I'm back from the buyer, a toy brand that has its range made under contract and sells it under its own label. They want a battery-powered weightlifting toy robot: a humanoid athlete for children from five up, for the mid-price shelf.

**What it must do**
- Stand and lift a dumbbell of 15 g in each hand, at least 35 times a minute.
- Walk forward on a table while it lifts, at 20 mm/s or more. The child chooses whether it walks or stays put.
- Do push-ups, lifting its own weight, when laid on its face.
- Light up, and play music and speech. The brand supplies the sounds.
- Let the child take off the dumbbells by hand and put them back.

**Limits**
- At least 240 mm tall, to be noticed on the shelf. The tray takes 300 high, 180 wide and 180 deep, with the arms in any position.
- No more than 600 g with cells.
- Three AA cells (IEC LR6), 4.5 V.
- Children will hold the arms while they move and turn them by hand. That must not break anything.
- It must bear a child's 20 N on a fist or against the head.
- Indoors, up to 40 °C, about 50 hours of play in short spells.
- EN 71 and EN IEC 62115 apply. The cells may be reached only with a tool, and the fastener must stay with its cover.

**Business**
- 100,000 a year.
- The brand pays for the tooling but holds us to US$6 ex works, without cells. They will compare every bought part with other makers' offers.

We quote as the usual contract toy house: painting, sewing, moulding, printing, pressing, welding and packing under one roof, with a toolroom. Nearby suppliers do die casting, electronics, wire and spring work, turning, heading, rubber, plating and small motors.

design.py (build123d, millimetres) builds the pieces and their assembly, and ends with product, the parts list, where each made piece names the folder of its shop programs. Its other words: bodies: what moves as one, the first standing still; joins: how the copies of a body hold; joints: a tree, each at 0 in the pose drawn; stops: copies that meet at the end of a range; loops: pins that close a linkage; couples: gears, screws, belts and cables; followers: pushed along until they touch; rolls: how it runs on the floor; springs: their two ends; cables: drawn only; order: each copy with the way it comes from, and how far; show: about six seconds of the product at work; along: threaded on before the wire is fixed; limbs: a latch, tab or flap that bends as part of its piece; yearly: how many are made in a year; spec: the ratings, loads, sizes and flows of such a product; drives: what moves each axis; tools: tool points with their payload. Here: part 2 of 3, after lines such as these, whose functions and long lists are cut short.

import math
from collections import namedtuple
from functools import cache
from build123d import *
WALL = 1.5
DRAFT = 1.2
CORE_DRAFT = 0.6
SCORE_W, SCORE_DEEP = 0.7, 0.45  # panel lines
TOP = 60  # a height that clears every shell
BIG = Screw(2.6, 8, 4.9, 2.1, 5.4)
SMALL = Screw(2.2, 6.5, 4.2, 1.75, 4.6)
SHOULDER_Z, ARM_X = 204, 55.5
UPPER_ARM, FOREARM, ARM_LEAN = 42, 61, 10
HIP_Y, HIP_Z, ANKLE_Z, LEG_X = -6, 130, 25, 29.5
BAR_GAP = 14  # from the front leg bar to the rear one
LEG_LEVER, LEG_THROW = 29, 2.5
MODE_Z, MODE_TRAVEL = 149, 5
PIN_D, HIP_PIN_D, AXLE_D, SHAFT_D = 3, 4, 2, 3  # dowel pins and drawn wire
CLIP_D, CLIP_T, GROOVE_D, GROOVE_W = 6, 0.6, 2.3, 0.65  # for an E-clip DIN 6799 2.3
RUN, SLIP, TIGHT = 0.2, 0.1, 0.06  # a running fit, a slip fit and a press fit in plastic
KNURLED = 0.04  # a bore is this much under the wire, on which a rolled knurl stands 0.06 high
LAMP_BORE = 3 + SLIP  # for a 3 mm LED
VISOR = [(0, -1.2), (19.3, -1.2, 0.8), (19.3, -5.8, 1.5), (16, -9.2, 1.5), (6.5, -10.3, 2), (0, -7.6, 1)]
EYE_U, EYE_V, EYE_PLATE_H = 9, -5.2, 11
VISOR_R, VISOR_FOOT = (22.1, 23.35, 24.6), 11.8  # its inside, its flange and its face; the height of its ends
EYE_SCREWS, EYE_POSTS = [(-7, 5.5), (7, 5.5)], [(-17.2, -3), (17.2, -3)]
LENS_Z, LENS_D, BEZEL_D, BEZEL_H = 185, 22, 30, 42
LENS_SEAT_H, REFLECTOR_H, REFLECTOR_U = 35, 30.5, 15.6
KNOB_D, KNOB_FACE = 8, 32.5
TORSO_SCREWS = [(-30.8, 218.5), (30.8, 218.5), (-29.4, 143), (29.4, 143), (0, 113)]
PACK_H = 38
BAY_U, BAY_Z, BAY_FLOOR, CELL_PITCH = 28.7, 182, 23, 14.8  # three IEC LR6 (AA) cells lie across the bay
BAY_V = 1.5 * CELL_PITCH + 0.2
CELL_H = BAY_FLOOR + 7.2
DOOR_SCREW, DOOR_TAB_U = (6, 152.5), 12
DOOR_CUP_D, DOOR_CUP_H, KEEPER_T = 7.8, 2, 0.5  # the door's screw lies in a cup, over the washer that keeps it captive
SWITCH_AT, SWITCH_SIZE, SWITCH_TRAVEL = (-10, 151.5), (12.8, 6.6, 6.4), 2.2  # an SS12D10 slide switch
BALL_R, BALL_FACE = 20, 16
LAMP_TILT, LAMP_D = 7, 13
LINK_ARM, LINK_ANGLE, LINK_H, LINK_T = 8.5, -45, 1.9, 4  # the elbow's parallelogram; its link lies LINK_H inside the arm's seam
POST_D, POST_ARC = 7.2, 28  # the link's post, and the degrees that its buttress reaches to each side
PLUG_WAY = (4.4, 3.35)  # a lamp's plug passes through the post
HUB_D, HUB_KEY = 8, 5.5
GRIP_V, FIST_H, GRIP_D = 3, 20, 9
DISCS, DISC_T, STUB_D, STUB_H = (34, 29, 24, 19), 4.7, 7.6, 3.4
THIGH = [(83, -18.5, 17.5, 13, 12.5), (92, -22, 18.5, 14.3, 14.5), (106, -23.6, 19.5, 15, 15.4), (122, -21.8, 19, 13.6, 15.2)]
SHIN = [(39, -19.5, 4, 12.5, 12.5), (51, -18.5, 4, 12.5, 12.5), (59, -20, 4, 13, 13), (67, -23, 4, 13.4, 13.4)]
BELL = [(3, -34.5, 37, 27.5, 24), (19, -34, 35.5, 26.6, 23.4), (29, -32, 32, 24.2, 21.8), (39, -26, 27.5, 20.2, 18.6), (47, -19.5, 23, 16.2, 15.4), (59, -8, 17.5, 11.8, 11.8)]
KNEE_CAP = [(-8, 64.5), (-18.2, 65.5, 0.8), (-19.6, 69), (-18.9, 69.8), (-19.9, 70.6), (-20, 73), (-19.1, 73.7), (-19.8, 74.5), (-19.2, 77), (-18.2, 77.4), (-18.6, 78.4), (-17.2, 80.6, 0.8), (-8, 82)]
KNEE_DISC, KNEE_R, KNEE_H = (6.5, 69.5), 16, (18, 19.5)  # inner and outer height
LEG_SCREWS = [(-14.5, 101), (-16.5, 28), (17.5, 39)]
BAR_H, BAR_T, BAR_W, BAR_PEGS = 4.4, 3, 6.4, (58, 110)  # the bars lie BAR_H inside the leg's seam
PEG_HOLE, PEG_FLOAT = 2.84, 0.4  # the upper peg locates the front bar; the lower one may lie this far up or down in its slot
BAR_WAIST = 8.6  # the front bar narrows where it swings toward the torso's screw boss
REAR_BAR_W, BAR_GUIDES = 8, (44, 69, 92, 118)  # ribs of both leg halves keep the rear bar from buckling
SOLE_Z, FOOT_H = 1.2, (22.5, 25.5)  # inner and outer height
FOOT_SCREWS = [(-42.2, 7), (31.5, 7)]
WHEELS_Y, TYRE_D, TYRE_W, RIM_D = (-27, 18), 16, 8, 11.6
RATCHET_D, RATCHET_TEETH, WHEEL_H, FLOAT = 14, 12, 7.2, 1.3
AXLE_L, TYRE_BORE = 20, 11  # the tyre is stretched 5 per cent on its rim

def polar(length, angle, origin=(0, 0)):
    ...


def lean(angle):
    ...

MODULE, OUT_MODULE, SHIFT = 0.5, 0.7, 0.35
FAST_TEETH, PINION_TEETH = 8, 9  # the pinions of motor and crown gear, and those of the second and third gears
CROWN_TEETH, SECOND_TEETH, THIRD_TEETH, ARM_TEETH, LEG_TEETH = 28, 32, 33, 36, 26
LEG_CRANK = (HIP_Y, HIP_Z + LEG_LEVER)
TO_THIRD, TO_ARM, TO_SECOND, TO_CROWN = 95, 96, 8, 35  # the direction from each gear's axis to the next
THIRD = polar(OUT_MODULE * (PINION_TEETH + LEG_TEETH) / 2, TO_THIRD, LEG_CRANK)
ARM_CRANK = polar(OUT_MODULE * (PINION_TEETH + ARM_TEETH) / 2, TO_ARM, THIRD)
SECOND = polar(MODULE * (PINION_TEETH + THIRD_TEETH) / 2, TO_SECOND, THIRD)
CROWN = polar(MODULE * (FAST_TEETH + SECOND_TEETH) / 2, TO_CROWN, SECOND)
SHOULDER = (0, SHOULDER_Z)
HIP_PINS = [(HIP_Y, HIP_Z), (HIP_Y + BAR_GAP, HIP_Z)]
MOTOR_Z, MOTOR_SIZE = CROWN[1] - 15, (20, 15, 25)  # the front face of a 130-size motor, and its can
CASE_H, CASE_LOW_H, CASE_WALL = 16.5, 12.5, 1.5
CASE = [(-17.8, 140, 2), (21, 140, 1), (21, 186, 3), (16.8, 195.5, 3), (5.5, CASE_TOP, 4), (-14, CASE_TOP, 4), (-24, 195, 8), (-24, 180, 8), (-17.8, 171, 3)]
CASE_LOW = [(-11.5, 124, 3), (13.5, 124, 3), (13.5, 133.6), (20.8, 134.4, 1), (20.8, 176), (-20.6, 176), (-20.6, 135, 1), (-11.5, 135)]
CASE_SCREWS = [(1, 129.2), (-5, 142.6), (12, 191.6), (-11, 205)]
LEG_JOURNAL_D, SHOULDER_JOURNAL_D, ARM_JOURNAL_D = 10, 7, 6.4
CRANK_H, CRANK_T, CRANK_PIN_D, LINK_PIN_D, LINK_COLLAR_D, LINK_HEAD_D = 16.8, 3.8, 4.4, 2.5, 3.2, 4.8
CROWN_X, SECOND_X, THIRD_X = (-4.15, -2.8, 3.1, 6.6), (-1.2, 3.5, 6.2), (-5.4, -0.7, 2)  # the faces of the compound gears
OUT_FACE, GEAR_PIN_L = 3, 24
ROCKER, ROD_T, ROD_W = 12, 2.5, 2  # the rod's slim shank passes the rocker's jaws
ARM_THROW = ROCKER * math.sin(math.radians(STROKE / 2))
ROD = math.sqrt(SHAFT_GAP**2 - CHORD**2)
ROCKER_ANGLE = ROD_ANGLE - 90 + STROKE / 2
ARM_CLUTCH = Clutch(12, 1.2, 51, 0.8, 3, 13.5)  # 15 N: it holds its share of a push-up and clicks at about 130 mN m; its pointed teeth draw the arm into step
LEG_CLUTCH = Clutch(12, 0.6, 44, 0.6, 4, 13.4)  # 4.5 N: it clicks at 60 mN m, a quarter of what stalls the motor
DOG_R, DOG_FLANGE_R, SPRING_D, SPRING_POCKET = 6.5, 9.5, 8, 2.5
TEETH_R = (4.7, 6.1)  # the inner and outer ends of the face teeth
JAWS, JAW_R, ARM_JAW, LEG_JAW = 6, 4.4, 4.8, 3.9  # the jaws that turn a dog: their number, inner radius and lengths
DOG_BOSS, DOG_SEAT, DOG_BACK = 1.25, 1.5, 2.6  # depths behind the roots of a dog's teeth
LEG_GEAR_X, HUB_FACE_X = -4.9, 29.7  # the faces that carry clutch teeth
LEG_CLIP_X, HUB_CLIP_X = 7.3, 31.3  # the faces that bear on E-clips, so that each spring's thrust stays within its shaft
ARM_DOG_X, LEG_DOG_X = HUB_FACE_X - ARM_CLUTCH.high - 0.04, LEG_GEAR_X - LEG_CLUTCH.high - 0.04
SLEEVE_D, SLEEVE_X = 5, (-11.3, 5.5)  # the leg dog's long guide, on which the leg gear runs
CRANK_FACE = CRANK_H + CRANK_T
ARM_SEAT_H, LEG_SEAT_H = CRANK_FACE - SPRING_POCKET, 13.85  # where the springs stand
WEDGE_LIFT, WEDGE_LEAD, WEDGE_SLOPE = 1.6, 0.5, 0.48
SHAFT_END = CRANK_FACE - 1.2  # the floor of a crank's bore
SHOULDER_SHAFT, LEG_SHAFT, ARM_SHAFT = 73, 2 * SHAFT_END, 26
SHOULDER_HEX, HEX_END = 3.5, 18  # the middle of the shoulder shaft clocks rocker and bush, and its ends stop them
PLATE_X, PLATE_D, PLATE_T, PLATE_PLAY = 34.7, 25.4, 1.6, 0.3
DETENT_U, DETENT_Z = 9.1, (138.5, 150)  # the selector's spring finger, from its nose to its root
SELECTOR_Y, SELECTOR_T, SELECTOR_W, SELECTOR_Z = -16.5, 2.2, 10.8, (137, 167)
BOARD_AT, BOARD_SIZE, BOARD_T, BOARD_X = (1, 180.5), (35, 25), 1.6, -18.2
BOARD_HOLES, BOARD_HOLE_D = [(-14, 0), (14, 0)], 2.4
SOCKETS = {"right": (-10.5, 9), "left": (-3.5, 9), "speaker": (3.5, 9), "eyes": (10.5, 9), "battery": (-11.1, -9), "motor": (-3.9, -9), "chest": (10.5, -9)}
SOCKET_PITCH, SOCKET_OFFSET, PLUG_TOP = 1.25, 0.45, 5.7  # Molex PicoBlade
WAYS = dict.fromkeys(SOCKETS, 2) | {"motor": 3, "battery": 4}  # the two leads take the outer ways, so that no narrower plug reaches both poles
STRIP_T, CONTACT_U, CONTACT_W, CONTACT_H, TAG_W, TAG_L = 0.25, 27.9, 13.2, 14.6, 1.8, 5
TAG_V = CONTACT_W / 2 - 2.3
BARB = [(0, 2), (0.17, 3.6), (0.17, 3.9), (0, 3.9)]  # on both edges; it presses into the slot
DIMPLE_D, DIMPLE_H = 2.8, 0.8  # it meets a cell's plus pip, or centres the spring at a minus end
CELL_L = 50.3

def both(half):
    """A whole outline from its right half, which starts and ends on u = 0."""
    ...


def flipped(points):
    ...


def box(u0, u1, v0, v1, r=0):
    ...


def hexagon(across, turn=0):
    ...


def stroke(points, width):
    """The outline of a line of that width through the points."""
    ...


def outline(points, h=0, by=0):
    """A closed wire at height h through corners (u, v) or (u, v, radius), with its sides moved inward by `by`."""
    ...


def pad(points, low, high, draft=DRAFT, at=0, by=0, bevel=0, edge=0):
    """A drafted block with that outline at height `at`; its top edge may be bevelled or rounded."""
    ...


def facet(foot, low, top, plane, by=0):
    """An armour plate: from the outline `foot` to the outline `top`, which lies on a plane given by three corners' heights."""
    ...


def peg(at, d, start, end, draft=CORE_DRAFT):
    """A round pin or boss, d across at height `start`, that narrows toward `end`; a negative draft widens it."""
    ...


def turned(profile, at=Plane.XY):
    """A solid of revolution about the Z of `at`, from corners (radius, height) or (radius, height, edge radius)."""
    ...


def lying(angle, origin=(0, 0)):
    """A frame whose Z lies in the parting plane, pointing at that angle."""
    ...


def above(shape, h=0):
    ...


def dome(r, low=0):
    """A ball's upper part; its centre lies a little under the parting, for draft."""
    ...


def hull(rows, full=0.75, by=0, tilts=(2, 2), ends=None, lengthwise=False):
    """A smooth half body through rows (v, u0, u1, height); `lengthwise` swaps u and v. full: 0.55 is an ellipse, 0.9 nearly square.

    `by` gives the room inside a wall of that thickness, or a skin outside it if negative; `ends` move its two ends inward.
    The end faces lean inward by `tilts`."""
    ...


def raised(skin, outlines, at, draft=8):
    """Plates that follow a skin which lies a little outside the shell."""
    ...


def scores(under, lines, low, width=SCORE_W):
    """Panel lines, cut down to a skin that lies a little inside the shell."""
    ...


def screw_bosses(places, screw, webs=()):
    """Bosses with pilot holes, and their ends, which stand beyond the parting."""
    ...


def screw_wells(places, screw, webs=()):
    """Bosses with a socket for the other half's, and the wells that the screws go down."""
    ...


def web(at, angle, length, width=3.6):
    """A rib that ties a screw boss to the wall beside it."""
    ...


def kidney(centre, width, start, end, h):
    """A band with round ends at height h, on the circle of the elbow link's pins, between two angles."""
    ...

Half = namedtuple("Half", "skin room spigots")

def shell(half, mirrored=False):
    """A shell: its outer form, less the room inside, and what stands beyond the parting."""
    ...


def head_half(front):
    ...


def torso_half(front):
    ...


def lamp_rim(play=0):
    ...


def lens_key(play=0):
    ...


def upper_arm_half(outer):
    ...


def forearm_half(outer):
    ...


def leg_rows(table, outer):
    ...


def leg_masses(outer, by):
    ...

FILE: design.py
@cache
def leg_half(outer):
    bosses, ends = screw_bosses(LEG_SCREWS, BIG) if outer else screw_wells(LEG_SCREWS, BIG)
    disc, thigh = KNEE_H[outer], lambda by: hull(leg_rows(THIGH, outer), (0.7, 0.85), by)
    with BuildPart() as skin:
        add(leg_masses(outer, 0))
        add([pad(KNEE_CAP, 0, 6.8, 1), turned([(0, disc - 1), (7, disc - 1), (6.4, disc + 1.3, 0.6), (0, disc + 1.6)], Plane((*KNEE_DISC, 0)))])
        if outer:
            add(thigh(-0.8) & pad([(-26, 83.8), (-11, 83.8), (-9, 104, 30), (-7.5, 121.2), (-26, 121.2)], -1, 18, 2))  # front plate
            add(raised(thigh(-1.1), [[(-3, 100, 0.6), (10.5, 103.5, 0.6), (10.5, 115.5, 0.6), (-3, 112.5, 0.6)], stroke([(-4, 90), (13, 94)], 1.6)], 15))
        else:
            add(thigh(-0.8) & pad(box(-27, -19.4, 83.8, 121.2), -1, 18, 2))
        cuts = [pad(box(u - 0.6, u + 0.6, 48.8, 53), 17.4, 22, -6, 17.4) for u in (4.6, 8.4)]
        cuts += [pad(stroke([polar(1.5, a, KNEE_DISC), polar(7.5, a, KNEE_DISC)], SCORE_W), disc + 0.9, 22, -3, disc + 1) for a in (60, 180, 300)]
        cuts += scores(hull(leg_rows(SHIN, outer), 0.64, SCORE_DEEP), [[(-17, 53), (-12.5, 56)]], 6)
        bell = lambda by: hull(leg_rows(BELL, outer), (0.66, 0.78), by)
        cuts += scores(bell(SCORE_DEEP), [[(-40, 29.6), (-15, 24.3) if outer else (-20.5, 25.5)]], -0.5)  # the skirt's hem
        if not outer:
            cuts += [pad(box(u - 1.5, u + 1.5, 11.5, 17), 19, 28, -3, 23) - bell(-1) for u in (8, 13)]  # vent on the calf
            cuts += [*ends, peg(HIP_PINS[0], HIP_PIN_D + RUN, 5, 20, 0), peg(HIP_PINS[1], HIP_PIN_D + 3, 10, 20, 0)]
        add(cuts, mode=Mode.SUBTRACT)
    with BuildPart() as room:
        add(leg_masses(outer, WALL) + [pad(box(-17.2, -8, 67, 79), -0.5, 6.8 - WALL), pad(box(1.5, 11.5, 52, 60), -0.5, 11.4)])
        if not outer:
            add(pad(box(HIP_Y - 6.4, HIP_Y, HIP_Z - 2, HIP_Z + 8), -0.5, BAR_H + BAR_T + 0.3))  # where the front bar comes out
            add(pad(box(HIP_Y + BAR_GAP, HIP_Y + BAR_GAP + REAR_BAR_W / 2 + RUN, 79, 88), -0.5, BAR_H + BAR_T + RUN, at=BAR_H + BAR_T))  # the rear bar's way through the knee
        pegs = [(HIP_Y, v) for v in BAR_PEGS]
        rear = HIP_Y + BAR_GAP
        guides = lambda low, high: [pad(box(rear - 2.5, rear + 2.5, v - 0.6, v + 0.6), low, high, -CORE_DRAFT, low) for v in BAR_GUIDES]
        if outer:
            posts = lambda high: [peg(at, 5, -BAR_H + 0.05, high, -CORE_DRAFT) - peg(at, 3, -5, high) for at in pegs]
            bearing = lambda high: [peg(HIP_PINS[0], 7.6, -BAR_H + 0.1, high, -CORE_DRAFT) - peg(HIP_PINS[0], HIP_PIN_D + RUN, -5, 1.5, 0)]  # on the hip pin's end
            add(bosses + posts(20) + bearing(8) + guides(RUN - BAR_H, 32), mode=Mode.SUBTRACT)
            ends = ends + posts(0) + bearing(0) + guides(RUN - BAR_H, 0)
        else:
            seat = BAR_H + BAR_T
            add(bosses + [peg(at, 4.4, seat, 20, -CORE_DRAFT) + peg(at, 2.8, seat + 1, 2.5, 1) for at in pegs]
                + guides(seat + RUN, 24) + [peg(HIP_PINS[0], 7.6, seat + 0.1, 20, -CORE_DRAFT)], mode=Mode.SUBTRACT)
    return Half(skin.part, room.part, ends if outer else [])


# Feet
ANKLE_PINS, ANKLE_PIN_L = [(u, ANKLE_Z) for u, _ in HIP_PINS], 10


def side_block(outer, by):
    foot, top, high = [(-40, 1.9), (-11, 1.9), (-19, 17.2), (-34, 17.2)], [(-37.4, 2.6), (-13, 2.6), (-20.2, 15.4), (-32.4, 15.4)], FOOT_H[outer]
    return facet(foot, high - 5.4, top, [(0, high), (1, high), (2, high - 2.6)], by)


def foot_masses(outer, by):
    low = -0.5 * bool(by)
    block = lambda points, high, bevel: pad(points, low, high - by, 1, by=by, bevel=bevel - 0.5 * by)
    body = block([(-51.5, SOLE_Z), (37.5, SOLE_Z), (35.6, 11.4), (21.5, 12.2), (13, 18.5), (-30, 18.5), (-36, 11.6), (-47.8, 11.6)], FOOT_H[outer] - 5, 2)
    corner = Plane((-52, SOLE_Z, 8), z_dir=(1, -0.33, -0.6))  # the facet beside the toe cap
    return [block([(-52.5, SOLE_Z), (-30, SOLE_Z), (-30, 12.5), (-48.5, 12.5)], 10.8, 1.4),  # toe cap
            block([(6, SOLE_Z), (38.5, SOLE_Z), (36.4, 12), (29, 18.5), (6, 18.5)], 10.8, 1.4),  # heel
            block([(-46.5, 5), (-14, 5), (-14, 20.2), (-42, 20.2, 7)], 7.8, 1.6),  # instep
            block([(-44, 5.5), (-15, 5.5), (-15, 19.2), (-40, 19.2, 7)], 13.6, 2),
            body.split(corner.offset(by)), side_block(outer, by)]


@cache
def foot_half(outer):
    webs = [web(at, -90, 6) for at in FOOT_SCREWS] + [web(at, 90, 13, 2.4) for at in FOOT_SCREWS if outer]
    bosses, ends = (screw_bosses if outer else screw_wells)(FOOT_SCREWS, BIG, webs)
    axle_v, seat = TYRE_D / 2, BAR_H + BAR_T + 0.2
    lug = [(HIP_Y - 5.5, 17), (HIP_Y + BAR_GAP + 5.5, 17), (HIP_Y + BAR_GAP + 3.8, ANKLE_Z + 3.8, 3), (HIP_Y - 3.8, ANKLE_Z + 3.8, 3)]
    with BuildPart() as skin:
        add(foot_masses(outer, 0))
        add(pad(lug, 0, 2.4 if outer else ANKLE_PIN_L + 1.4))  # ankle lug
        add(pad([(30, 9), (39, 9), (37.6, 15.5), (30, 19.5)], 0, 6.5, bevel=1))  # heel tab
        side = FOOT_H[outer]
        cuts = [pad([(-33, 5), (-17.5, 5), (-21.8, 13), (-30.2, 13)], side - 4, side + 1, -5, side - 1) - side_block(outer, 0.45)]
        cuts += [pad(box(u - 1.5, u + 1.5, 4.5, 9), side - 5.5, side, -8, side - 5.5) for u in (-6, 0, 6, 12, 18, 24)]
        add(cuts if outer else cuts + ends, mode=Mode.SUBTRACT)
    with BuildPart() as room:
        add(foot_masses(outer, WALL))
        slot = lambda u, r: box(u - FLOAT - r, u + r, axle_v - r, axle_v + r, r - 0.05)
        fittings = bosses + [pad(slot(u, 2.6), WHEEL_H + 0.3, 26, -CORE_DRAFT, WHEEL_H) - pad(slot(u, AXLE_D / 2 + 0.1), 5, 27, CORE_DRAFT, 10) for u in WHEELS_Y]
        if outer:
            tips = [u - RATCHET_D / 2 - 0.25 for u in WHEELS_Y]
            tooth = [(0, -0.35), (0, 0.35), (-2.6, 1.3), (-3.6, 1.3), (-3.6, -6.2), (-2.2, -6.2), (-2.2, -1.15)]  # the fixed tooth, on a web from the sole
            fittings += [pad([(tip + u, axle_v + v) for u, v in tooth], TYRE_W / 2 + 0.5, 26, -0.5, 5) for tip in tips]
        add(fittings, mode=Mode.SUBTRACT)
        add([pad(box(u - 7.6 - FLOAT, u + 7.6, -2, 4.6), -0.5, WHEEL_H + 0.25, 1) for u in WHEELS_Y])  # wheel windows
        if not outer:
            add(pad(box(HIP_Y - 6, HIP_Y + BAR_GAP + 6, 18.7, 32), -0.5, seat, 0.6, seat))
            add([peg(at, PIN_D + SLIP, 5, ANKLE_PIN_L + 0.1, 0) for at in ANKLE_PINS])
    if outer:
        ends = ends + [peg(at, 6, -BAR_H + 0.2, 0, -CORE_DRAFT) - peg(at, PIN_D + SLIP / 2, -5, 1, 0) for at in ANKLE_PINS]
    return Half(skin.part, room.part, ends if outer else [])


def make_head_front():
    return shell(head_half(True))


def make_head_back():
    return shell(head_half(False))


def make_torso_front():
    return shell(torso_half(True))


def make_torso_back():
    return shell(torso_half(False))


# A limb's halves have their Z toward +x: the left outer and right inner ones lie as drawn, the other two are mirrored.
def make_upper_arm(left, outer):
    return shell(upper_arm_half(outer), left != outer)


def make_forearm(left, outer):
    return shell(forearm_half(outer), left != outer)


def make_leg(left, outer):
    return shell(leg_half(outer), left != outer)


def make_foot(left, outer):
    return shell(foot_half(outer), left != outer)


# Lenses and covers
def make_visor():
    inside, flange, face = VISOR_R
    with BuildPart() as visor:
        add(dome(flange) & pad(both([(0, 0.4), (18.9, 0.4), (18.9, -5.6), (15.6, -8.8), (9, -9.4), (8, -10.8), (0, -10.2)]), VISOR_FOOT, 26, 1, 14))
        add(dome(face) & pad(both(VISOR), VISOR_FOOT, 26, 1, 12, by=0.2))
        add(dome(inside), mode=Mode.SUBTRACT)
    return visor.part


def make_eye_plate():
    eyes = [(s * EYE_U, EYE_V) for s in (1, -1)]
    with BuildPart() as plate:
        with BuildSketch(Plane.XY.offset(EYE_PLATE_H)):
            Polygon((-9, -10.4), (9, -10.4), (19, -6), (19, 0), (10, 9), (-10, 9), (-19, 0), (-19, -6), align=None)
        extrude(amount=1.5)
        add([pad(box(s * 14.4, s * 16.6, v - 0.5, v + 0.5), EYE_PLATE_H + 1, EYE_PLATE_H + 3, 3, EYE_PLATE_H + 2) for s in (1, -1) for v in (-2, -4.2, -6.4)])  # ribs beside the eyes
        add(dome(VISOR_R[0]), mode=Mode.INTERSECT)  # its ends bear on the visor
        add([turned([(0, 1), (4.8, 1), (3.9, 4.4, 0.5), (2.6, 4.4), (1.5, 2.2), (0, 2.2)], Plane((*at, EYE_PLATE_H))) for at in eyes])
        add(pad([(-1, -1.5), (-2.4, -9), (2.4, -9), (1, -1.5)], EYE_PLATE_H + 1, EYE_PLATE_H + 3.6, 5, EYE_PLATE_H + 2))  # bridge of the nose
        with Locations(*[(*at, EYE_PLATE_H) for at in eyes]):
            Hole(LAMP_BORE / 2)
        with Locations(*[(*at, EYE_PLATE_H) for at in EYE_SCREWS]):
            Hole((SMALL.d + 0.2) / 2)
    return plate.part


def chest_key(low, play=0):
    return pad(box(-1 - play, 1 + play, LENS_D / 2 - 0.6, LENS_D / 2 + 1.3 + play), low, low + 2 + play, at=low)


def make_chest_lens():
    r = LENS_D / 2
    with BuildPart() as lens:
        with BuildSketch(Plane.XZ):
            with BuildLine():
                Polyline((r - 1.65, 6), (r - 1.5, -1.4), (r + 1.5, -1.4), (r + 1.5, 0), (r, 0), (r - 0.15, 6.6))
                TangentArc((0, 9), (r - 0.15, 6.6), tangent=(1, 0))
                Line((0, 9), (0, 7.5))
                TangentArc((0, 7.5), (r - 1.65, 6), tangent=(1, 0))
            make_face()
        revolve(axis=Axis.Z)
        add([pad(box(-2, 2, s * (r - 2.6), s * (r - 0.8), 0.4), 6.6, 8.2, 4, 7) for s in (1, -1)])
        add(chest_key(0))
        grid = [(2.6 * i, 2.6 * k) for i in range(-2, 3) for k in range(-2, 3)]
        add([peg(at, 2.3, h - 0.25, h + 0.4, 55) for at in grid for h in [7.5 - math.hypot(*at) ** 2 / 60]], mode=Mode.SUBTRACT)  # dimples that scatter the light
    return lens.part


def make_reflector():
    rim = LENS_SEAT_H - 1.4 - REFLECTOR_H
    with BuildPart() as cup:
        with BuildSketch():
            Circle(LENS_D / 2 + 1.6)
            SlotCenterToCenter(2 * REFLECTOR_U, 6)
        extrude(amount=1.5)
        add([turned([(8, 1), (LENS_D / 2 + 1.4, 1), (LENS_D / 2 + 1.3, rim), (LENS_D / 2 - 0.8, rim)]), peg((0, 0), 5.6, 1, 2.6, 3)])
        Hole(LAMP_BORE / 2)
        with Locations((REFLECTOR_U, 0), (-REFLECTOR_U, 0)):
            Hole((SMALL.d + 0.2) / 2)
    return cup.part


def make_shoulder_lens():
    r = LAMP_D / 2
    with BuildPart() as lens:
        with BuildSketch(Plane.XZ):
            with BuildLine():
                Polyline((0, 20.1), (LAMP_BORE / 2, 20.1), (LAMP_BORE / 2, 15.2), (2.6, 15.2), (2.75, 19.8), (r - 1.6, 19.3), (r - 1.4, 16.5), *lamp_rim(), (r - 0.1, 20.4))
                TangentArc((0, 21.8), (r - 0.1, 20.4), tangent=(1, 0))
                Line((0, 21.8), (0, 20.1))
            make_face()
        revolve(axis=Axis.Z)
        add(lens_key())
        add([peg(polar(3.85, 45 * k), 1.7, 19.3, 19.9, 45) for k in range(8)], mode=Mode.SUBTRACT)  # dimples that scatter the light
    return lens.part


DOOR_TOP, HOOK_H, DOOR_SEAT = BAY_Z + BAY_V + 2.2, WALL + 1.4, -0.6


def make_battery_door():
    edge, low, (u, v) = BAY_U + 0.9, BAY_Z - BAY_V - 2.2, DOOR_SCREW
    plan = [(-edge, low, 1.5), (u - 6.5, low), (u - 5, v - 5, 3), (u + 5, v - 5, 3), (u + 6.5, low), (edge, low, 1.5), (edge, DOOR_TOP, 1.5), (-edge, DOOR_TOP, 1.5)]
    lip = BAY_Z + BAY_V
    with BuildPart() as door:
        add(pad(plan, 0, WALL, 2, bevel=0.6))
        add([pad(box(s * 19.5, s * 20.7, lip - 2 * BAY_V + 0.4, lip - 0.4), -0.55, 0.5, 0) for s in (1, -1)])  # ribs that bear on the cells
        add([pad(box(-12, 12, low + k, low + k + 1), 1, WALL + 0.5, 10, WALL) for k in (5, 7.5, 10)])  # grip
        for u in (DOOR_TAB_U, -DOOR_TAB_U):
            add(pad(box(u - 2.9, u + 2.9, lip - 0.3, DOOR_TOP + 1), -1, 3, 0), mode=Mode.SUBTRACT)
            with BuildSketch(Plane.YZ.offset(u - 2.7)):
                Polygon((lip - 1.7, 0.5), (lip - 1.6, -HOOK_H), (lip + 1.4, -HOOK_H), (lip + 1.4, -WALL - 0.5), (lip - 0.3, -WALL - 0.1), (lip - 0.3, 0.5), align=None)
            extrude(amount=5.4)
        add(peg(DOOR_SCREW, DOOR_CUP_D, 0, -DOOR_CUP_H, 3))
        add(peg(DOOR_SCREW, 5.3, DOOR_SEAT, 3, -3), mode=Mode.SUBTRACT)
        with Locations(DOOR_SCREW):
            Hole(2.7 / 2)
    return door.part


KNOB_FLANGE, KNOB_PEG, KNOB_FLAT = KNOB_FACE - WALL - 0.2, 4, 1.5  # the flat keeps its flange across the slot, behind which it is captive


def knob_peg(h):
    """The selector's peg tapers toward the knob."""
    return KNOB_PEG - 2 * (h + SELECTOR_Y - SELECTOR_T) * lean(CORE_DRAFT)


def make_mode_knob():
    with BuildPart() as knob:
        add(turned([(0, -6), (KNOB_D / 2 - 0.5, -6), (KNOB_D / 2 - 0.3, -1.3), (KNOB_D / 2, -1.3), (KNOB_D / 2 - 0.1, 3, 0.8), (0, 3)]))
        with BuildSketch():
            RectangleRounded(11.6, 5, 1)
        extrude(amount=-1.3)
        add([peg((0, 0), knob_peg(KNOB_FLANGE - 6) - TIGHT, -6, -2.5) - pad(box(KNOB_FLAT, 3, -3, 3), -7, 0, 0), peg((0, 0), KNOB_PEG - 1.2, -2.5, 1.4)], mode=Mode.SUBTRACT)
        add([pad(box(-w, w, v - 0.5, v + 0.5), 2.5, 3.5, 12, 3) for v, w in ((-1.8, 2.3), (0, 2.9), (1.8, 2.3))])  # grip
    return knob.part


# Dumbbells: each end is a hollow stack, closed by the disc of its stem
STACK_TOP, STACK_BORE, LID_T = len(DISCS) * DISC_T, DISCS[0] / 2 - 3.35, 1.2
WELD_BEAD = 0.35  # an energy director on the stack's shoulder, drawn as moulded; the ultrasonic weld melts it flat


def stack_room():
    steps = [p for k, d in enumerate(DISCS[1:], 1) for p in ((DISCS[k - 1] / 2 - 3.9, k * DISC_T - 1.8), (d / 2 - 3.7, k * DISC_T - 1.4))]
    tip, shoulder = LID_T + 0.03, LID_T + 0.03 + WELD_BEAD
    seat = [(STACK_BORE + 0.07, -1), (STACK_BORE, shoulder), (STACK_BORE - 0.3, shoulder), (STACK_BORE - 0.6, tip), (STACK_BORE - 0.9, shoulder), (STACK_BORE - 0.95, DISC_T - 1.8)]
    return turned([(0, -1), *seat, *steps[1:], (DISCS[-1] / 2 - 3.9, STACK_TOP - 1.8),
                   (2.6, STACK_TOP - 1.8), (2.4, STACK_TOP + STUB_H - 1.8), (0, STACK_TOP + STUB_H - 1.8)])


def stack_form():
    r = DISC_T / 2 - 0.05
    rims = [p for k, d in enumerate(DISCS) for p in ((d / 2, k * DISC_T + 0.05 * bool(k), r - 0.2 * bool(k)), (d / 2, (k + 1) * DISC_T - 0.1, r - 0.05),
                                                        (DISCS[k + 1] / 2 - 2.4 if k + 1 < len(DISCS) else STUB_D / 2, (k + 1) * DISC_T))]
    return turned([(0, 0), *rims, (STUB_D / 2, STACK_TOP + STUB_H - 0.1, 0.8), (0, STACK_TOP + STUB_H)])


def make_dumbbell_stack():
    with BuildPart() as stack:
        add(stack_form())
        add(stack_room(), mode=Mode.SUBTRACT)
    return stack.part


STEM_GAP = 0.9  # between fist and stack
SLEEVE_BORE, SLEEVE_L, PILOT_W = 5.8, 8.6, 4.4  # the ends snap together inside the fist and pull apart at about 10 N
CATCH, PRONG_T, SLIT_W, SLIT_L = 0.35, 1.2, 1, 8
STEM_END = -STEM_GAP - FIST_H / 2


def stem_form():
    r = (GRIP_D - RUN) / 2
    return turned([(0, STEM_END), (r - 0.1, STEM_END + 0.04), (r, -STEM_GAP), (7, 0.1 - STEM_GAP), (7.6, -0.3), (STACK_BORE, 0), (STACK_BORE - 0.04, LID_T), (4, 1.7), (0, 1.7)])


def spigot_room():
    return peg((0, 0), GRIP_D - 3.2, STEM_END + 1.5, 2, -1)


def spigot_form():
    """The stem with a solid pilot, which takes the bending, and beside it one barbed prong, which the pilot backs."""
    r, barb = (SLEEVE_BORE - SLIP) / 2, STEM_END - SLEEVE_L - 0.1
    tip, slit = barb - 1.9, r - PRONG_T - SLIT_W / 2
    root = [(0, STEM_END + 0.5), (r + 0.4, STEM_END + 0.5), (r + 0.4, STEM_END), (r, STEM_END - 0.5)]
    nose = [(r - 0.4, tip), (0, tip - 0.05)]
    with BuildPart() as form:
        add(turned([*root, (r, tip + 0.9), *nose]))
        add(turned([*root, (r, barb + 0.1), (r + CATCH + 0.05, barb - 0.2), (r + CATCH + 0.05, barb - 0.4), *nose]) & pad(box(slit, GRIP_D, -GRIP_D, GRIP_D), tip - 1, 0, 0))
        Box(GRIP_D, PILOT_W, 2 * TOP, mode=Mode.INTERSECT)
        with BuildSketch(Plane.XZ):
            with Locations((slit, tip)):
                SlotOverall(2 * SLIT_L, SLIT_W, rotation=90)
        extrude(amount=GRIP_D, both=True, mode=Mode.SUBTRACT)
        add(stem_form())
    return form.part


def make_dumbbell_spigot():
    with BuildPart() as spigot:
        add(spigot_form())
        add(spigot_room(), mode=Mode.SUBTRACT)
    return spigot.part


def make_dumbbell_sleeve():
    r, step = SLEEVE_BORE / 2, STEM_END + SLEEVE_L
    with BuildPart() as sleeve:
        add(stem_form())
        add(turned([(0, STEM_END - 1), (r + 0.5, STEM_END - 1), (r + 0.5, STEM_END), (r + 0.08, STEM_END + 0.6), (r, step), (r + 0.55, step), (r + 0.6, 2), (0, 2)]), mode=Mode.SUBTRACT)
    return sleeve.part


# Gearbox
def motor_section(play=0):
    with BuildSketch() as can:
        Circle(MOTOR_SIZE[0] / 2 + play)
        Rectangle(30, MOTOR_SIZE[1] + 2 * play, mode=Mode.INTERSECT)
    return can.sketch


def case_masses(by):
    low = -0.5 * bool(by)
    return [pad(CASE, low, CASE_H - by, 0.8, by=by, bevel=0.9 - 0.5 * by), pad(CASE_LOW, low, CASE_LOW_H - by, 0.8, by=by)]


def board_screws():
    return [(BOARD_AT[0] - u, BOARD_AT[1] + v) for u, v in BOARD_HOLES]


LEAD_HOLE, LEAD_HOLE_D = (2.3, 148.5), 6.6  # the motor's plug passes through it

@cache
def gearbox_half(left):
    bosses, ends = screw_wells(CASE_SCREWS, BIG, [web(CASE_SCREWS[2], 32, 7, 5)]) if left else screw_bosses(CASE_SCREWS, BIG)
    upright, foot = lying(90, (CROWN[0], 0)).location, MOTOR_Z - MOTOR_SIZE[2]
    with BuildPart() as skin:
        add(case_masses(0))
        bores = [(LEG_CRANK, LEG_JOURNAL_D), (SHOULDER, SHOULDER_JOURNAL_D), (ARM_CRANK, ARM_JOURNAL_D)]
        holes = [peg(at, d + RUN, 10, 20, 0) + peg(at, d + RUN, CASE_H - 0.3, CASE_H + 0.5, -45) for at, d in bores]
        holes += [peg(at, HIP_PIN_D - 0.07, 8, 20, -0.5) for at in HIP_PINS]
        add([peg(at, 7.2, 14.4, CASE_LOW_H - 1, -2) for at in HIP_PINS])  # the legs run against these
        if left:
            add([pad(box(20.2, PACK_H - WALL - SWITCH_SIZE[2] - 0.1, v - 0.7, v + 0.7), 0, 12, CORE_DRAFT, 6) for v in (SWITCH_AT[1] - 2.5, SWITCH_AT[1] + 2.5)])  # they back the power switch
            holes += ends
        else:
            add([peg(at, 5, -BOARD_X, CASE_H - 1, -2) for at in board_screws()])
            holes += [peg(at, SMALL.pilot - 0.06, 13, 20, -CORE_DRAFT) for at in board_screws()] + [peg(LEAD_HOLE, LEAD_HOLE_D, 13, 20, 0)]
        add(holes, mode=Mode.SUBTRACT)
    with BuildPart() as room:
        add(case_masses(CASE_WALL))
        rib = lambda u0, u1, v0, v1, low=-1: pad(box(u0, u1, v0, v1), low, 17, -CORE_DRAFT, low)
        faces = [(at, (x[-1] if left else -x[0]) + 0.2) for at, x in ((CROWN, CROWN_X), (SECOND, SECOND_X), (THIRD, THIRD_X))]
        fittings = bosses + [peg(at, 3.9, h, 17, -CORE_DRAFT) - peg(at, AXLE_D + 0.03, GEAR_PIN_L / 2 + 0.1, 0, -CORE_DRAFT) for at, h in faces]
        fittings += [peg(at, 7.2, 8.2, 17, -CORE_DRAFT) for at in HIP_PINS] + [peg(at, SMALL.boss, 13.2, 17, -1) for at in board_screws() if not left]
        fittings += [rib(7.4, 21, MOTOR_Z + 0.2, MOTOR_Z + 1.2), rib(3, 21, foot - 1.2, foot - 0.2), rib(4.6, 21, 152, 153.2)]  # the motor's cradle
        fittings += [rib(SELECTOR_Y + 0.25, SELECTOR_Y + 1.35, *span, 2.5) for span in ([(135, 169.5)] if left else [(135, 143.5), (163.2, 169.5)])]  # the selector slides on these
        if left:
            nose, face = DETENT_Z[0], CASE_LOW_H - CASE_WALL
            fittings.append(Solid.make_loft([outline(box(-21, SELECTOR_Y + 0.5, nose + k, nose + MODE_TRAVEL - k), h)
                                             for k, h in ((1.5, face - 0.7), (0.3, face + 0.1))], ruled=True))  # the detent's hump
        add(fittings, mode=Mode.SUBTRACT)
        with BuildPart(mode=Mode.PRIVATE) as motor:
            with BuildSketch(Plane.XY.offset(150)):
                add(motor_section(0.1), rotation=0)
            extrude(amount=5)
        seats = [motor.part, peg((0, 0), 6.1, MOTOR_Z, MOTOR_Z + 1.6, 0), peg((0, 0), 10.1, foot - 1.6, foot, 0)]
        add([above(seat.moved(upright), -0.5) for seat in seats])
        add(pad(box(-23, -17, MODE_Z - 2.05, MODE_Z + MODE_TRAVEL + 2.05), -0.5, 2.2, 0))  # window for the selector's peg, whose ends are its stops
    return Half(skin.part, room.part, [] if left else ends)


def make_gearbox(left):
    return shell(gearbox_half(left), not left)


def teeth(count, module):
    """An involute wheel with 20 degree flanks. Pinions are shifted out and wheels in; the wheels have the backlash."""
    shift, thinner = (SHIFT, 0) if count <= PINION_TEETH else (-SHIFT, 0.18 * module)
    pitch = module * count / 2
    base, tip, root = pitch * math.cos(math.radians(20)), pitch + module * (1 + shift), pitch - module * (1.25 - shift)
    involute = lambda r: math.tan(a := math.acos(base / max(r, base))) - a
    half = lambda r: math.degrees((math.pi / 2 + 2 * shift * lean(20)) / count - thinner / (2 * pitch) + involute(pitch) - involute(r))
    start, edges = max(base, root), []
    for k in range(count):
        spot = lambda r, s, k=k: polar(r, 360 * k / count + s * half(r))
        for s in (-1, 1):
            edges.append(Edge.make_three_point_arc(spot(start, s), spot((2 * start + tip) / 3, s), spot(tip, s)))
            if root < start:
                edges.append(Edge.make_line(spot(root, s), spot(start, s)))
        edges += [Edge.make_line(spot(tip, -1), spot(tip, 1)), Edge.make_line(spot(root, 1), spot(root, -1, k + 1))]
    face = Face(Wire(edges))
    return face if face.normal_at().Z > 0 else -face


def spur(count, module, low, high):
    return Solid.extrude(teeth(count, module).moved(Pos(0, 0, low)), (0, 0, high - low))


def shaft_seat(mouth, end):
    """The bore that a shaft's knurl is pressed into, with its lead-in."""
    return peg((0, 0), SHAFT_D - KNURLED, mouth, end, 0) + peg((0, 0), SHAFT_D + 0.4, mouth, mouth + math.copysign(0.4, end - mouth), 45)


def hex_seat(across, mouth, end, turn=0):
    """The bore that a shaft's hexagon is pressed into, with its lead-in."""
    corners = hexagon(across - TIGHT, turn)
    return pad(corners, mouth, end, 0) + pad(corners, mouth, mouth + 0.4, 45, mouth + 0.4)


def clutch_teeth(clutch, h, way=1):
    """A ring of face teeth with radial flanks that stands on the height h; one that points down lies half a pitch on, so that the two mesh."""
    inner, outer = TEETH_R
    half, flank = lean(90 / clutch.teeth), clutch.high / 2 * lean(clutch.flank) / outer
    section = lambda z, more: outline([(r, s * (r * (half + more) - 0.015)) for r, s in ((inner, -1), (outer, -1), (outer, 1), (inner, 1))], z)
    tooth = Solid.make_loft([section(h, flank), section(h + way * clutch.high, -flank)], ruled=True)
    return [tooth.rotate(Axis.Z, 360 * (k + (way < 0) / 2) / clutch.teeth) for k in range(clutch.teeth)]


def jaws(length, h, way, turn=0):
    """A ring of pointed jaws that stands on the height h. Two rings slide in each other on radial flanks, which don't bind under torque."""

    def section(rise, point=0):
        by = rise * lean(CORE_DRAFT)
        a, b = ([Vector(*polar(r, s * (90 / JAWS - math.degrees((SLIP / 2 + by + point) / r))), h + way * rise) for s in (-1, 0, 1)] for r in (JAW_R + by, DOG_R - by))
        return Wire([Edge.make_three_point_arc(*a), Edge.make_line(a[2], b[2]), Edge.make_three_point_arc(*b[::-1]), Edge.make_line(b[0], a[0])])

    jaw = Solid.make_loft([section(0), section(length - 0.5), section(length, 0.5)], ruled=True)
    return [jaw.rotate(Axis.Z, turn + 360 * k / JAWS) for k in range(JAWS)]


def meshed(phase, count, other, direction):
    """The angle at which a wheel of `other` teeth, lying in that direction, meshes with one of `count` teeth at `phase`."""
    return direction + 180 + 180 / other - (phase - direction) * count / other


THIRD_PHASE = meshed(0, LEG_TEETH, PINION_TEETH, TO_THIRD)
ARM_PHASE = meshed(THIRD_PHASE, PINION_TEETH, ARM_TEETH, TO_ARM)
SECOND_PHASE = meshed(THIRD_PHASE, THIRD_TEETH, PINION_TEETH, TO_SECOND)
CROWN_PHASE = meshed(SECOND_PHASE, SECOND_TEETH, FAST_TEETH, TO_CROWN)
MOTOR_PHASE = 180 - (CROWN_PHASE + 180 / CROWN_TEETH - 270) * CROWN_TEETH / FAST_TEETH


def make_motor_pinion():
    with BuildPart() as pinion:
        add(spur(FAST_TEETH, MODULE, 0, 5))
        Hole((AXLE_D - KNURLED) / 2)
    return pinion.part


def make_crown_gear():
    back, root, start, end = CROWN_X
    section = lambda r, foot, tip: Wire.make_polygon([(r, -foot, root), (r, foot, root), (r, tip, root + 1.1), (r, -tip, root + 1.1)])
    with BuildPart() as gear:
        add([peg((0, 0), 15.2, back, root, 0), peg((0, 0), 6.9, root, start, 1), spur(FAST_TEETH, MODULE, start, end)])
        with PolarLocations(0, CROWN_TEETH):
            add(Solid.make_loft([section(6.6, 0.45, 0.16), section(7.55, 0.64, 0.14)], ruled=True))
        Hole((AXLE_D + 0.1) / 2)
    return gear.part


def make_compound_gear(faces, count, module):
    with BuildPart() as gear:
        add([spur(PINION_TEETH, module, faces[0], faces[1]), spur(count, MODULE, faces[1], faces[2])])
        Hole((AXLE_D + 0.1) / 2)
    return gear.part


def make_second_gear():
    return make_compound_gear(SECOND_X, SECOND_TEETH, MODULE)


def make_third_gear():
    return make_compound_gear(THIRD_X, THIRD_TEETH, OUT_MODULE)


def make_arm_gear():
    low, high, wall = LEG_GEAR_X, LEG_GEAR_X + OUT_FACE, CASE_H - CASE_WALL
    with BuildPart() as gear:
        add(spur(ARM_TEETH, OUT_MODULE, low, high))
        add([peg((0, 0), 8.4, high, wall - 0.15), peg((0, 0), 8.4, low, 0.15 - wall), peg((0, 0), ARM_JOURNAL_D, 0.15 - wall, -CASE_H, 0)])
        floor = SHAFT_END - ARM_SHAFT  # the shaft is pressed down to it
        add([shaft_seat(high + 3, floor), peg((0, 0), SHAFT_D + 0.4, high + 3, 16, -0.5), peg((0, 0), 2, floor, -17, -0.5)], mode=Mode.SUBTRACT)
    return gear.part


def make_leg_gear():
    low, high, step = LEG_GEAR_X, LEG_GEAR_X + OUT_FACE, SLEEVE_X[1] + RUN
    with BuildPart() as gear:
        add([spur(LEG_TEETH, OUT_MODULE, low, high), peg((0, 0), 7, high, LEG_CLIP_X, 0.5)])
        add(clutch_teeth(LEG_CLUTCH, low, -1))
        add([peg((0, 0), SLEEVE_D + RUN, low, step, 0.5), peg((0, 0), 3.7, step, LEG_CLIP_X, 0)], mode=Mode.SUBTRACT)
    return gear.part


def make_arm_dog():
    with BuildPart() as dog:
        add([peg((0, 0), 2 * DOG_R, 0, -DOG_SEAT, 0), peg((0, 0), 5.9, -DOG_SEAT, -4.5, 1)])
        add(clutch_teeth(ARM_CLUTCH, 0) + jaws(ARM_JAW, -DOG_SEAT, -1))
        Hole((SHAFT_D + RUN) / 2)
    return dog.part


def make_leg_dog():
    """Its hexagon has play: it only brings the jaws into line with the crank's, which take the torque."""
    pocket, (start, end) = SPRING_D / 2 + 0.2, (x - LEG_DOG_X for x in SLEEVE_X)
    with BuildPart() as dog:
        with BuildSketch(Plane.XZ):
            Polygon((0, 0), (DOG_R, 0), (DOG_R, -DOG_BOSS), (DOG_FLANGE_R, -DOG_BOSS), (DOG_FLANGE_R, -DOG_BACK), (pocket + 0.1, -DOG_BACK), (pocket, -DOG_SEAT), (0, -DOG_SEAT), align=None)
        revolve(axis=Axis.Z)
        add([peg((0, 0), SLEEVE_D, 0, end, 0.5), peg((0, 0), 6, -DOG_SEAT, start, 1)])
        add(clutch_teeth(LEG_CLUTCH, 0) + jaws(LEG_JAW, -DOG_BACK, -1))
        add(pad(hexagon(SHAFT_D + SLIP), start, end, 0.5, end), mode=Mode.SUBTRACT)
    return dog.part


def make_leg_crank():
    """It goes into its bearing from inside, up to its flange. The right one's jaws turn the dog."""
    flange = CASE_H - CASE_WALL - 0.15
    with BuildPart() as crank:
        add([peg((0, 0), 2 * DOG_R + 0.4, LEG_SEAT_H, flange, 0), peg((0, 0), LEG_JOURNAL_D, flange, CRANK_FACE, 0.5), peg((0, LEG_THROW), CRANK_PIN_D, CRANK_FACE, CRANK_FACE + 5.2, 0.5)])
        add(hex_seat(SHAFT_D, LEG_SEAT_H, SHAFT_END), mode=Mode.SUBTRACT)
        add(jaws(LEG_JAW, LEG_SEAT_H, -1, 180 / JAWS))
    return crank.part


def lever(length, hub_d, eye_d):
    with BuildSketch() as plan:
        Circle(hub_d / 2)
        with Locations((length, 0)):
            Circle(eye_d / 2)
        sine = (hub_d - eye_d) / 2 / length
        ends = [(u + d / 2 * sine, d / 2 * math.sqrt(1 - sine**2)) for u, d in ((0, hub_d), (length, eye_d))]
        Polygon(*[(u, -v) for u, v in ends], *ends[::-1], align=None)
    return plan.sketch


def make_arm_crank():
    inner = CASE_H - CASE_WALL - 0.15
    with BuildPart() as crank:
        extrude(Pos(0, 0, CRANK_H) * lever(ARM_THROW, 8.4, 6.4), CRANK_T, taper=1)
        add(peg((0, 0), ARM_JOURNAL_D, inner, CRANK_H, 0))
        add([shaft_seat(inner, SHAFT_END), peg((ARM_THROW, 0), LINK_PIN_D - KNURLED, 16, 22, 0)], mode=Mode.SUBTRACT)
    return crank.part


def make_jaw_hub(rocker):
    """The shoulder shaft's bearing and the carrier of an arm's dog: on the left the rocker, on the right a plain bush."""
    inner, collar, turn = HEX_END - 7, 2 * DOG_R + 0.4, -rocker * (ARM_LEAN + ROCKER_ANGLE)
    with BuildPart() as hub:
        if rocker:
            extrude(Pos(0, 0, CRANK_H) * lever(ROCKER, collar, 6.4), CRANK_T, taper=1)
            add(peg((ROCKER, 0), LINK_PIN_D - KNURLED, 16, 22, 0), mode=Mode.SUBTRACT)
        else:
            add(peg((0, 0), collar, CRANK_H, CRANK_FACE, 1))
        add(peg((0, 0), SPRING_D + 0.4, ARM_SEAT_H, CRANK_FACE, -1), mode=Mode.SUBTRACT)
        add([peg((0, 0), SHOULDER_JOURNAL_D, inner, CRANK_H, 0), peg((0, 0), 5.9, ARM_SEAT_H, CRANK_FACE + 1.8, 1)])
        add(jaws(ARM_JAW, CRANK_FACE, 1, 180 / JAWS + turn))
        add([hex_seat(SHOULDER_HEX, inner, HEX_END, turn), peg((0, 0), SHAFT_D + SLIP, HEX_END, 25, -0.5)], mode=Mode.SUBTRACT)
    return hub.part


def make_link(length, thick, shank, eyes):
    """Each eye is given by its outside, its bore and its length."""
    with BuildPart() as link:
        add(pad(box(0, length, -shank / 2, shank / 2), 0, thick, CORE_DRAFT))
        for u, (outside, bore, high) in zip((0, length), eyes):
            add(peg((u, 0), outside, 0, high))
            with Locations((u, 0)):
                Hole(bore / 2)
    return link.part


def make_arm_rod():
    return make_link(ROD, ROD_T, ROD_W, [(6.4, LINK_COLLAR_D + RUN, ROD_T)] * 2)


def make_elbow_link():
    """20 N on the fist puts up to 220 N in it: 12 MPa in the shank and 14 in the large eye."""
    with BuildPart() as link:
        add(make_link(UPPER_ARM, LINK_T, 5.8, [(11.4, POST_D + RUN, LINK_T), (6.6, PIN_D + RUN, 2 * LINK_T)]))
        add(pad(box(6.5, UPPER_ARM - 4.5, -1, 1, 0.8), LINK_T / 2, LINK_T, -DRAFT, LINK_T / 2), mode=Mode.SUBTRACT)  # it cores out the shank
    return link.part


LINK_COLLAR_L = ROD_T + RUN
LINK_PIN_L = CRANK_T + LINK_COLLAR_L


def make_link_pin():
    """It is pressed in up to its collar, on which the rod runs."""
    r, collar, head = LINK_PIN_D / 2, LINK_COLLAR_D / 2, LINK_HEAD_D / 2
    with BuildPart() as pin:
        add(turned([(0, -LINK_PIN_L), (r - 0.3, -LINK_PIN_L), (r, 0.3 - LINK_PIN_L), (r, -LINK_COLLAR_L), (collar, -LINK_COLLAR_L), (collar, 0), (head, 0), (head, 1, 0.3), (0, 1)]))
    return pin.part


def make_shaft(d, length):
    # Its knurls are rolled, and drawn smooth
    with BuildPart() as shaft:
        Cylinder(d / 2, length)
        chamfer(shaft.edges().filter_by(GeomType.CIRCLE), 0.1 * d)
    return shaft.part


def clip_groove(x):
    """The ends of the groove for an E-clip that lies on a face at x, on the side away from the shaft's middle."""
    return sorted(math.copysign(abs(x) + CLIP_T - back, x) for back in (0, GROOVE_W))


def groove_cut(x):
    low, high = clip_groove(x)
    return turned(box(GROOVE_D / 2, SHAFT_D, low, high))


def make_shoulder_shaft():
    with BuildPart() as shaft:
        add(make_shaft(SHAFT_D, SHOULDER_SHAFT))
        add(pad(hexagon(SHOULDER_HEX), -HEX_END, HEX_END, 0))
        add([groove_cut(s * HUB_CLIP_X) for s in (1, -1)], mode=Mode.SUBTRACT)
    return shaft.part


def make_leg_shaft():
    """Its hexagon clocks the two cranks half a turn apart, and its ends stop them."""
    with BuildPart() as shaft:
        add(pad(hexagon(SHAFT_D), -SHAFT_END, SHAFT_END, 0))
        add(make_shaft(SHAFT_D + 0.6, LEG_SHAFT), mode=Mode.INTERSECT)  # its points
        add(groove_cut(LEG_CLIP_X), mode=Mode.SUBTRACT)
    return shaft.part


def make_spring(d, wire, length):
    with BuildPart() as spring:  # the room that its coils take
        with BuildSketch():
            Circle(d / 2)
            Circle(d / 2 - wire, mode=Mode.SUBTRACT)
        extrude(amount=length)
    return spring.part


def make_selector():
    """It lies as the torso's front does. Its wedge lifts the leg clutch, and its finger clicks over the hump in the gearbox."""
    back, front, (low, high), (nose, root) = -SELECTOR_Y, SELECTOR_T - SELECTOR_Y, SELECTOR_Z, DETENT_Z
    reach, flange = -LEG_CRANK[0] + DOG_R + 0.4, LEG_DOG_X - DOG_BOSS + 0.02
    tip = LEG_CRANK[1] - math.sqrt(DOG_FLANGE_R**2 - (DOG_R + 0.4) ** 2) - RUN  # with the knob down, dog and gear pass it on their way in
    wedge = [(LEG_GEAR_X - 0.35, tip), (flange + WEDGE_LEAD, tip), (flange - WEDGE_LIFT, tip - (WEDGE_LEAD + WEDGE_LIFT) / WEDGE_SLOPE), (flange - WEDGE_LIFT, tip - 7.5), (LEG_GEAR_X - 0.35, tip - 7.5)]
    inner, outer = DETENT_U - 0.9, DETENT_U + 0.9
    with BuildPart() as selector:
        with BuildSketch(Plane.XY.offset(back)):
            Polygon((-SELECTOR_W, low), (inner - 1.3, low), (inner - 1.3, root), (inner, root), (inner, low), (outer, low), (SELECTOR_W + 0.1, nose - 0.3), (SELECTOR_W + 0.1, nose + 0.3),
                    (outer, nose + 1.6), (outer, root), (SELECTOR_W, root + 0.8), (SELECTOR_W, high), (-SELECTOR_W, high), align=None)
            with Locations((0, high - 7.5)):
                RectangleRounded(14, 9, 1, mode=Mode.SUBTRACT)  # window
        extrude(amount=SELECTOR_T)
        add(pad(wedge, reach, back + 0.2, -CORE_DRAFT, reach))
        add([peg((0, MODE_Z), KNOB_PEG, front, KNOB_FLANGE - 3), peg((0, MODE_Z), knob_peg(KNOB_FLANGE - 3), KNOB_FLANGE - 3, KNOB_FLANGE - 2.5, 30)])
        add(pad(box(KNOB_FLAT, 3, MODE_Z - 3, MODE_Z + 3), KNOB_FLANGE - 6.2, KNOB_FLANGE, 0), mode=Mode.SUBTRACT)
    return selector.part


# Shoulders
def hub_bore():
    return peg((0, 0), SHAFT_D + RUN, SHOULDER_SHAFT / 2 + 0.5, HUB_FACE_X - 1, -0.5)


def clip_window(way):
    """One half of the window across the hub, through which its E-clip goes onto the shaft."""
    section = lambda v, more: Wire.make_polygon([(u, way * v, h) for u, h, _ in box(-CLIP_D / 2 - RUN - more, CLIP_D / 2 + RUN + more, HUB_CLIP_X, HUB_CLIP_X + 1.5 + more)])
    return Solid.make_loft([section(0, 0), section(25, 25 * lean(DRAFT))], ruled=True)


def make_shoulder_hub():
    arm, back = ARM_X - BALL_FACE, PLATE_X - PLATE_PLAY
    with BuildPart() as hub:
        add([peg((0, 0), 2 * DOG_R, HUB_FACE_X, HUB_CLIP_X, 0), peg((0, 0), 12, HUB_CLIP_X, back), peg((0, 0), HUB_D + 0.04, back, arm, 0.5)])
        add(pad(hexagon(HUB_KEY), arm, arm + 6, CORE_DRAFT, arm + 6))
        add(clutch_teeth(ARM_CLUTCH, HUB_FACE_X, -1))
        add([hub_bore(), clip_window(1), clip_window(-1), peg((0, 0), SMALL.pilot, SHOULDER_SHAFT / 2, arm + 7, -0.3)], mode=Mode.SUBTRACT)
    return hub.part


POST_SHOULDER, POST_END = ARM_X - LINK_H - LINK_T - RUN, ARM_X - LINK_H + 1.3


def post_hollows():
    """The way for the lamp's lead, and two blind holes that core out the buttress."""
    (long, wide), low = PLUG_WAY, PLATE_X - 1
    way = pad(box(LINK_ARM - long / 2, LINK_ARM + long / 2, -wide / 2, wide / 2, 0.2), low, POST_END, 0.5, POST_END)
    return [way] + [peg(polar(LINK_ARM, s * (POST_ARC + 4)), 3, low, POST_SHOULDER - WALL, 0.5) for s in (1, -1)]


def make_shoulder_plate():
    post, face = (LINK_ARM, 0), ARM_X - BALL_FACE - PLATE_PLAY
    with BuildPart() as plate:
        with BuildSketch(Plane.XY.offset(PLATE_X)):
            RectangleRounded(PLATE_D, PLATE_D, 1, rotation=45)
        extrude(amount=PLATE_T)
        add([peg((0, 0), PLATE_D - 0.1, PLATE_X + PLATE_T, face), peg(post, POST_D, POST_SHOULDER, POST_END)])
        buttress = ((0.8, face), (0.3, face + PLATE_PLAY), (0.08, POST_SHOULDER))  # it flares at its root
        add(Solid.make_loft([kidney((0, 0), POST_D + more, -POST_ARC, POST_ARC, h) for more, h in buttress], ruled=True))
        pockets = [Solid.make_loft([kidney((0, 0), wide, a - 19, a + 19, h) for wide, h in ((5.5, face), (5.4, PLATE_X + PLATE_T))], ruled=True) for a in (96, 180, 264)]
        add([peg((0, 0), HUB_D + RUN, PLATE_X, face + 1, 0.5), *post_hollows(), *pockets], mode=Mode.SUBTRACT)
    return plate.part


# Leg bars and wheels
def make_leg_bar(front):
    slot = HIP_Z + LEG_LEVER
    with BuildPart() as bar:
        with BuildSketch():
            with Locations((0, (HIP_Z + ANKLE_Z) / 2)):
                SlotCenterToCenter(HIP_Z - ANKLE_Z, BAR_W if front else REAR_BAR_W, rotation=90)
            if front:
                edge = [(BAR_W / 2, HIP_Z - 45), (6, HIP_Z), (BAR_WAIST / 2, TORSO_SCREWS[2][1]), (4.7, slot - 10), (4.7, slot)]
                Polygon(*edge, *flipped(edge)[::-1], align=None)
                with Locations((0, slot)):
                    SlotCenterToCenter(2 * LEG_THROW + 0.6, 9.4, rotation=90)
                    SlotCenterToCenter(2 * LEG_THROW + 0.6, CRANK_PIN_D + RUN, rotation=90, mode=Mode.SUBTRACT)
                with Locations((0, BAR_PEGS[0])):
                    SlotCenterToCenter(2 * PEG_FLOAT, PEG_HOLE, rotation=90, mode=Mode.SUBTRACT)
                with Locations((0, BAR_PEGS[1])):
                    Circle(PEG_HOLE / 2, mode=Mode.SUBTRACT)
                for v, long, wide in ((HIP_Z + 13.5, 16, 4), (HIP_Z - 11, 11, 4.4), (HIP_Z - 33, 18, 3)):  # windows along its neutral line
                    with Locations((0, v)):
                        SlotOverall(long, wide, rotation=90, mode=Mode.SUBTRACT)
            with Locations((0, HIP_Z)):
                Circle(HIP_PIN_D)
                Circle((HIP_PIN_D + RUN) / 2, mode=Mode.SUBTRACT)
            with Locations((0, ANKLE_Z)):
                Circle((PIN_D + RUN) / 2, mode=Mode.SUBTRACT)
        extrude(amount=BAR_T / 2, both=True)
    return bar.part


def make_wheel():
    rim, side, root = RIM_D / 2, TYRE_W / 2, RATCHET_D / 2 - 1.1
    with BuildPart() as wheel:
        with BuildSketch(Plane.XZ):
            Polygon((0, -WHEEL_H), (2.2, -WHEEL_H), (2.4, side), (rim - 1.6, side), (rim - 1.45, -side), (rim - 0.4, -side),
                    (rim - 0.05, 0.4 - side), (rim + 0.03, side), (2.4, side + 0.01), (2.3, WHEEL_H), (0, WHEEL_H), align=None)
        revolve(axis=Axis.Z)
        with BuildSketch(Plane.XY.offset(side)):
            step = 360 / RATCHET_TEETH
            Polygon(*[polar(r, step * (k + 0.5) + a) for k in range(RATCHET_TEETH) for r, a in ((root, -7), (RATCHET_D / 2, -3.5), (RATCHET_D / 2, 3.5), (root, 7))], align=None)
        extrude(amount=2.8)
        Hole((AXLE_D - KNURLED) / 2)
    return wheel.part


def make_tyre():
    with BuildPart() as tyre:
        with BuildSketch():
            Circle(TYRE_D / 2)
            Circle(TYRE_BORE / 2, mode=Mode.SUBTRACT)
        extrude(amount=TYRE_W / 2, both=True)
    return tyre.part


# Battery contacts
def contact_cells(bridge):
    return (-CELL_PITCH / 2, CELL_PITCH / 2) if bridge else (0,)


def make_contact(bridge):
    """A plate that slides down the bay's end wall, with a dimple for each cell; a terminal has a solder tag."""
    cells = contact_cells(bridge)
    half = cells[-1] + CONTACT_W / 2
    dimples = lambda h: [peg((u, CELL_H - BAY_FLOOR), DIMPLE_D + 2 * DIMPLE_H, h, h + DIMPLE_H, 45) for u in cells]
    with BuildPart() as contact:
        with BuildSketch():
            with Locations((0, CONTACT_H / 2)):
                Rectangle(2 * half, CONTACT_H)
            for s in (1, -1):
                Polygon(*[(s * (half + u), v) for u, v in BARB[::s]], align=None)
            if not bridge:
                with Locations((TAG_V, -TAG_L / 2)):
                    Rectangle(TAG_W, TAG_L)
        extrude(amount=STRIP_T)
        add(dimples(STRIP_T))
        add(dimples(0), mode=Mode.SUBTRACT)
    return contact.part


def pin_span(ways):
    return (ways - 1) * SOCKET_PITCH


def socket_pins(ways, at=(0, 0)):
    return [(at[0] - pin_span(ways) / 2 + k * SOCKET_PITCH, at[1] - SOCKET_OFFSET) for k in range(ways)]


def make_board():
    with BuildPart() as board:
        with BuildSketch():
            Rectangle(*BOARD_SIZE)
            with Locations(*BOARD_HOLES):
                Circle(BOARD_HOLE_D / 2, mode=Mode.SUBTRACT)
            with Locations(*[pin for name, at in SOCKETS.items() for pin in socket_pins(WAYS[name], at)]):
                Circle(0.25, mode=Mode.SUBTRACT)
        extrude(amount=BOARD_T)
    return board.part


# Bought parts
STANDING = (Align.CENTER, Align.CENTER, Align.MIN)
LAMP_LEGS, SPEAKER_PADS, SWITCH_PITCH = 2.5, (9.4, 2), 4.7


def make_screw(screw):
    r, head, tip = screw.d / 2, screw.head / 2, 0.8 * screw.d
    with BuildPart() as part:
        add(turned([(0, -screw.length), (0.2 * r, -screw.length), (r, tip - screw.length), (r, 0), (head, 0), (head, 0.45 * screw.d), (0.67 * head, 0.83 * screw.d), (0, 0.83 * screw.d)]))
        with BuildSketch(Plane.XY.offset(0.83 * screw.d)):
            Rectangle(screw.d, 0.5)
            Rectangle(0.5, screw.d)
        extrude(amount=-0.45 * screw.d, mode=Mode.SUBTRACT)
    return part.part


def make_door_screw():
    with BuildPart() as screw:
        add(turned([(0, -6), (0.95, -6), (1.25, -5.7), (1.25, 0), (2.5, 0), (2.5, 0.95), (1.45, 2.1), (0, 2.1)]))
        with BuildSketch(Plane.XY.offset(2.1)):
            Rectangle(2.5, 0.5)
            Rectangle(0.5, 2.5)
        extrude(amount=-1.2, mode=Mode.SUBTRACT)
    return screw.part


def make_ring(d, bore, length):
    with BuildPart() as ring:
        with BuildSketch():
            Circle(d / 2)
            Circle(bore / 2, mode=Mode.SUBTRACT)
        extrude(amount=-length)
    return ring.part


def make_clip():
    with BuildPart() as clip:
        with BuildSketch():
            Circle(CLIP_D / 2)
            Circle(GROOVE_D / 2, mode=Mode.SUBTRACT)
            Rectangle(CLIP_D, GROOVE_D - RUN, align=(Align.MIN, Align.CENTER), mode=Mode.SUBTRACT)
        extrude(amount=CLIP_T)
    return clip.part


def make_pin(d, length):
    with BuildPart() as pin:
        Cylinder(d / 2, length, align=STANDING)
        chamfer(pin.edges().filter_by(GeomType.CIRCLE), 0.1 * d)
    return pin.part


def make_cell():
    with BuildPart() as cell:
        add(turned([(0, 0), (6.75, 0), (7.15, 0.5), (7.15, 48.6), (6.75, 49.1), (2.55, 49.1), (2.55, CELL_L), (0, CELL_L)]))
    return cell.part


def make_lamp():
    with BuildPart() as lamp:
        add(turned([(0, 0), (1.9, 0), (1.9, 1), (1.5, 1), (1.5, 5.16, 1.45), (0, 5.16)]))
        with BuildSketch():
            with Locations((LAMP_LEGS / 2, 0), (-LAMP_LEGS / 2, 0)):
                Rectangle(0.5, 0.5)
        extrude(amount=-4)
    return lamp.part
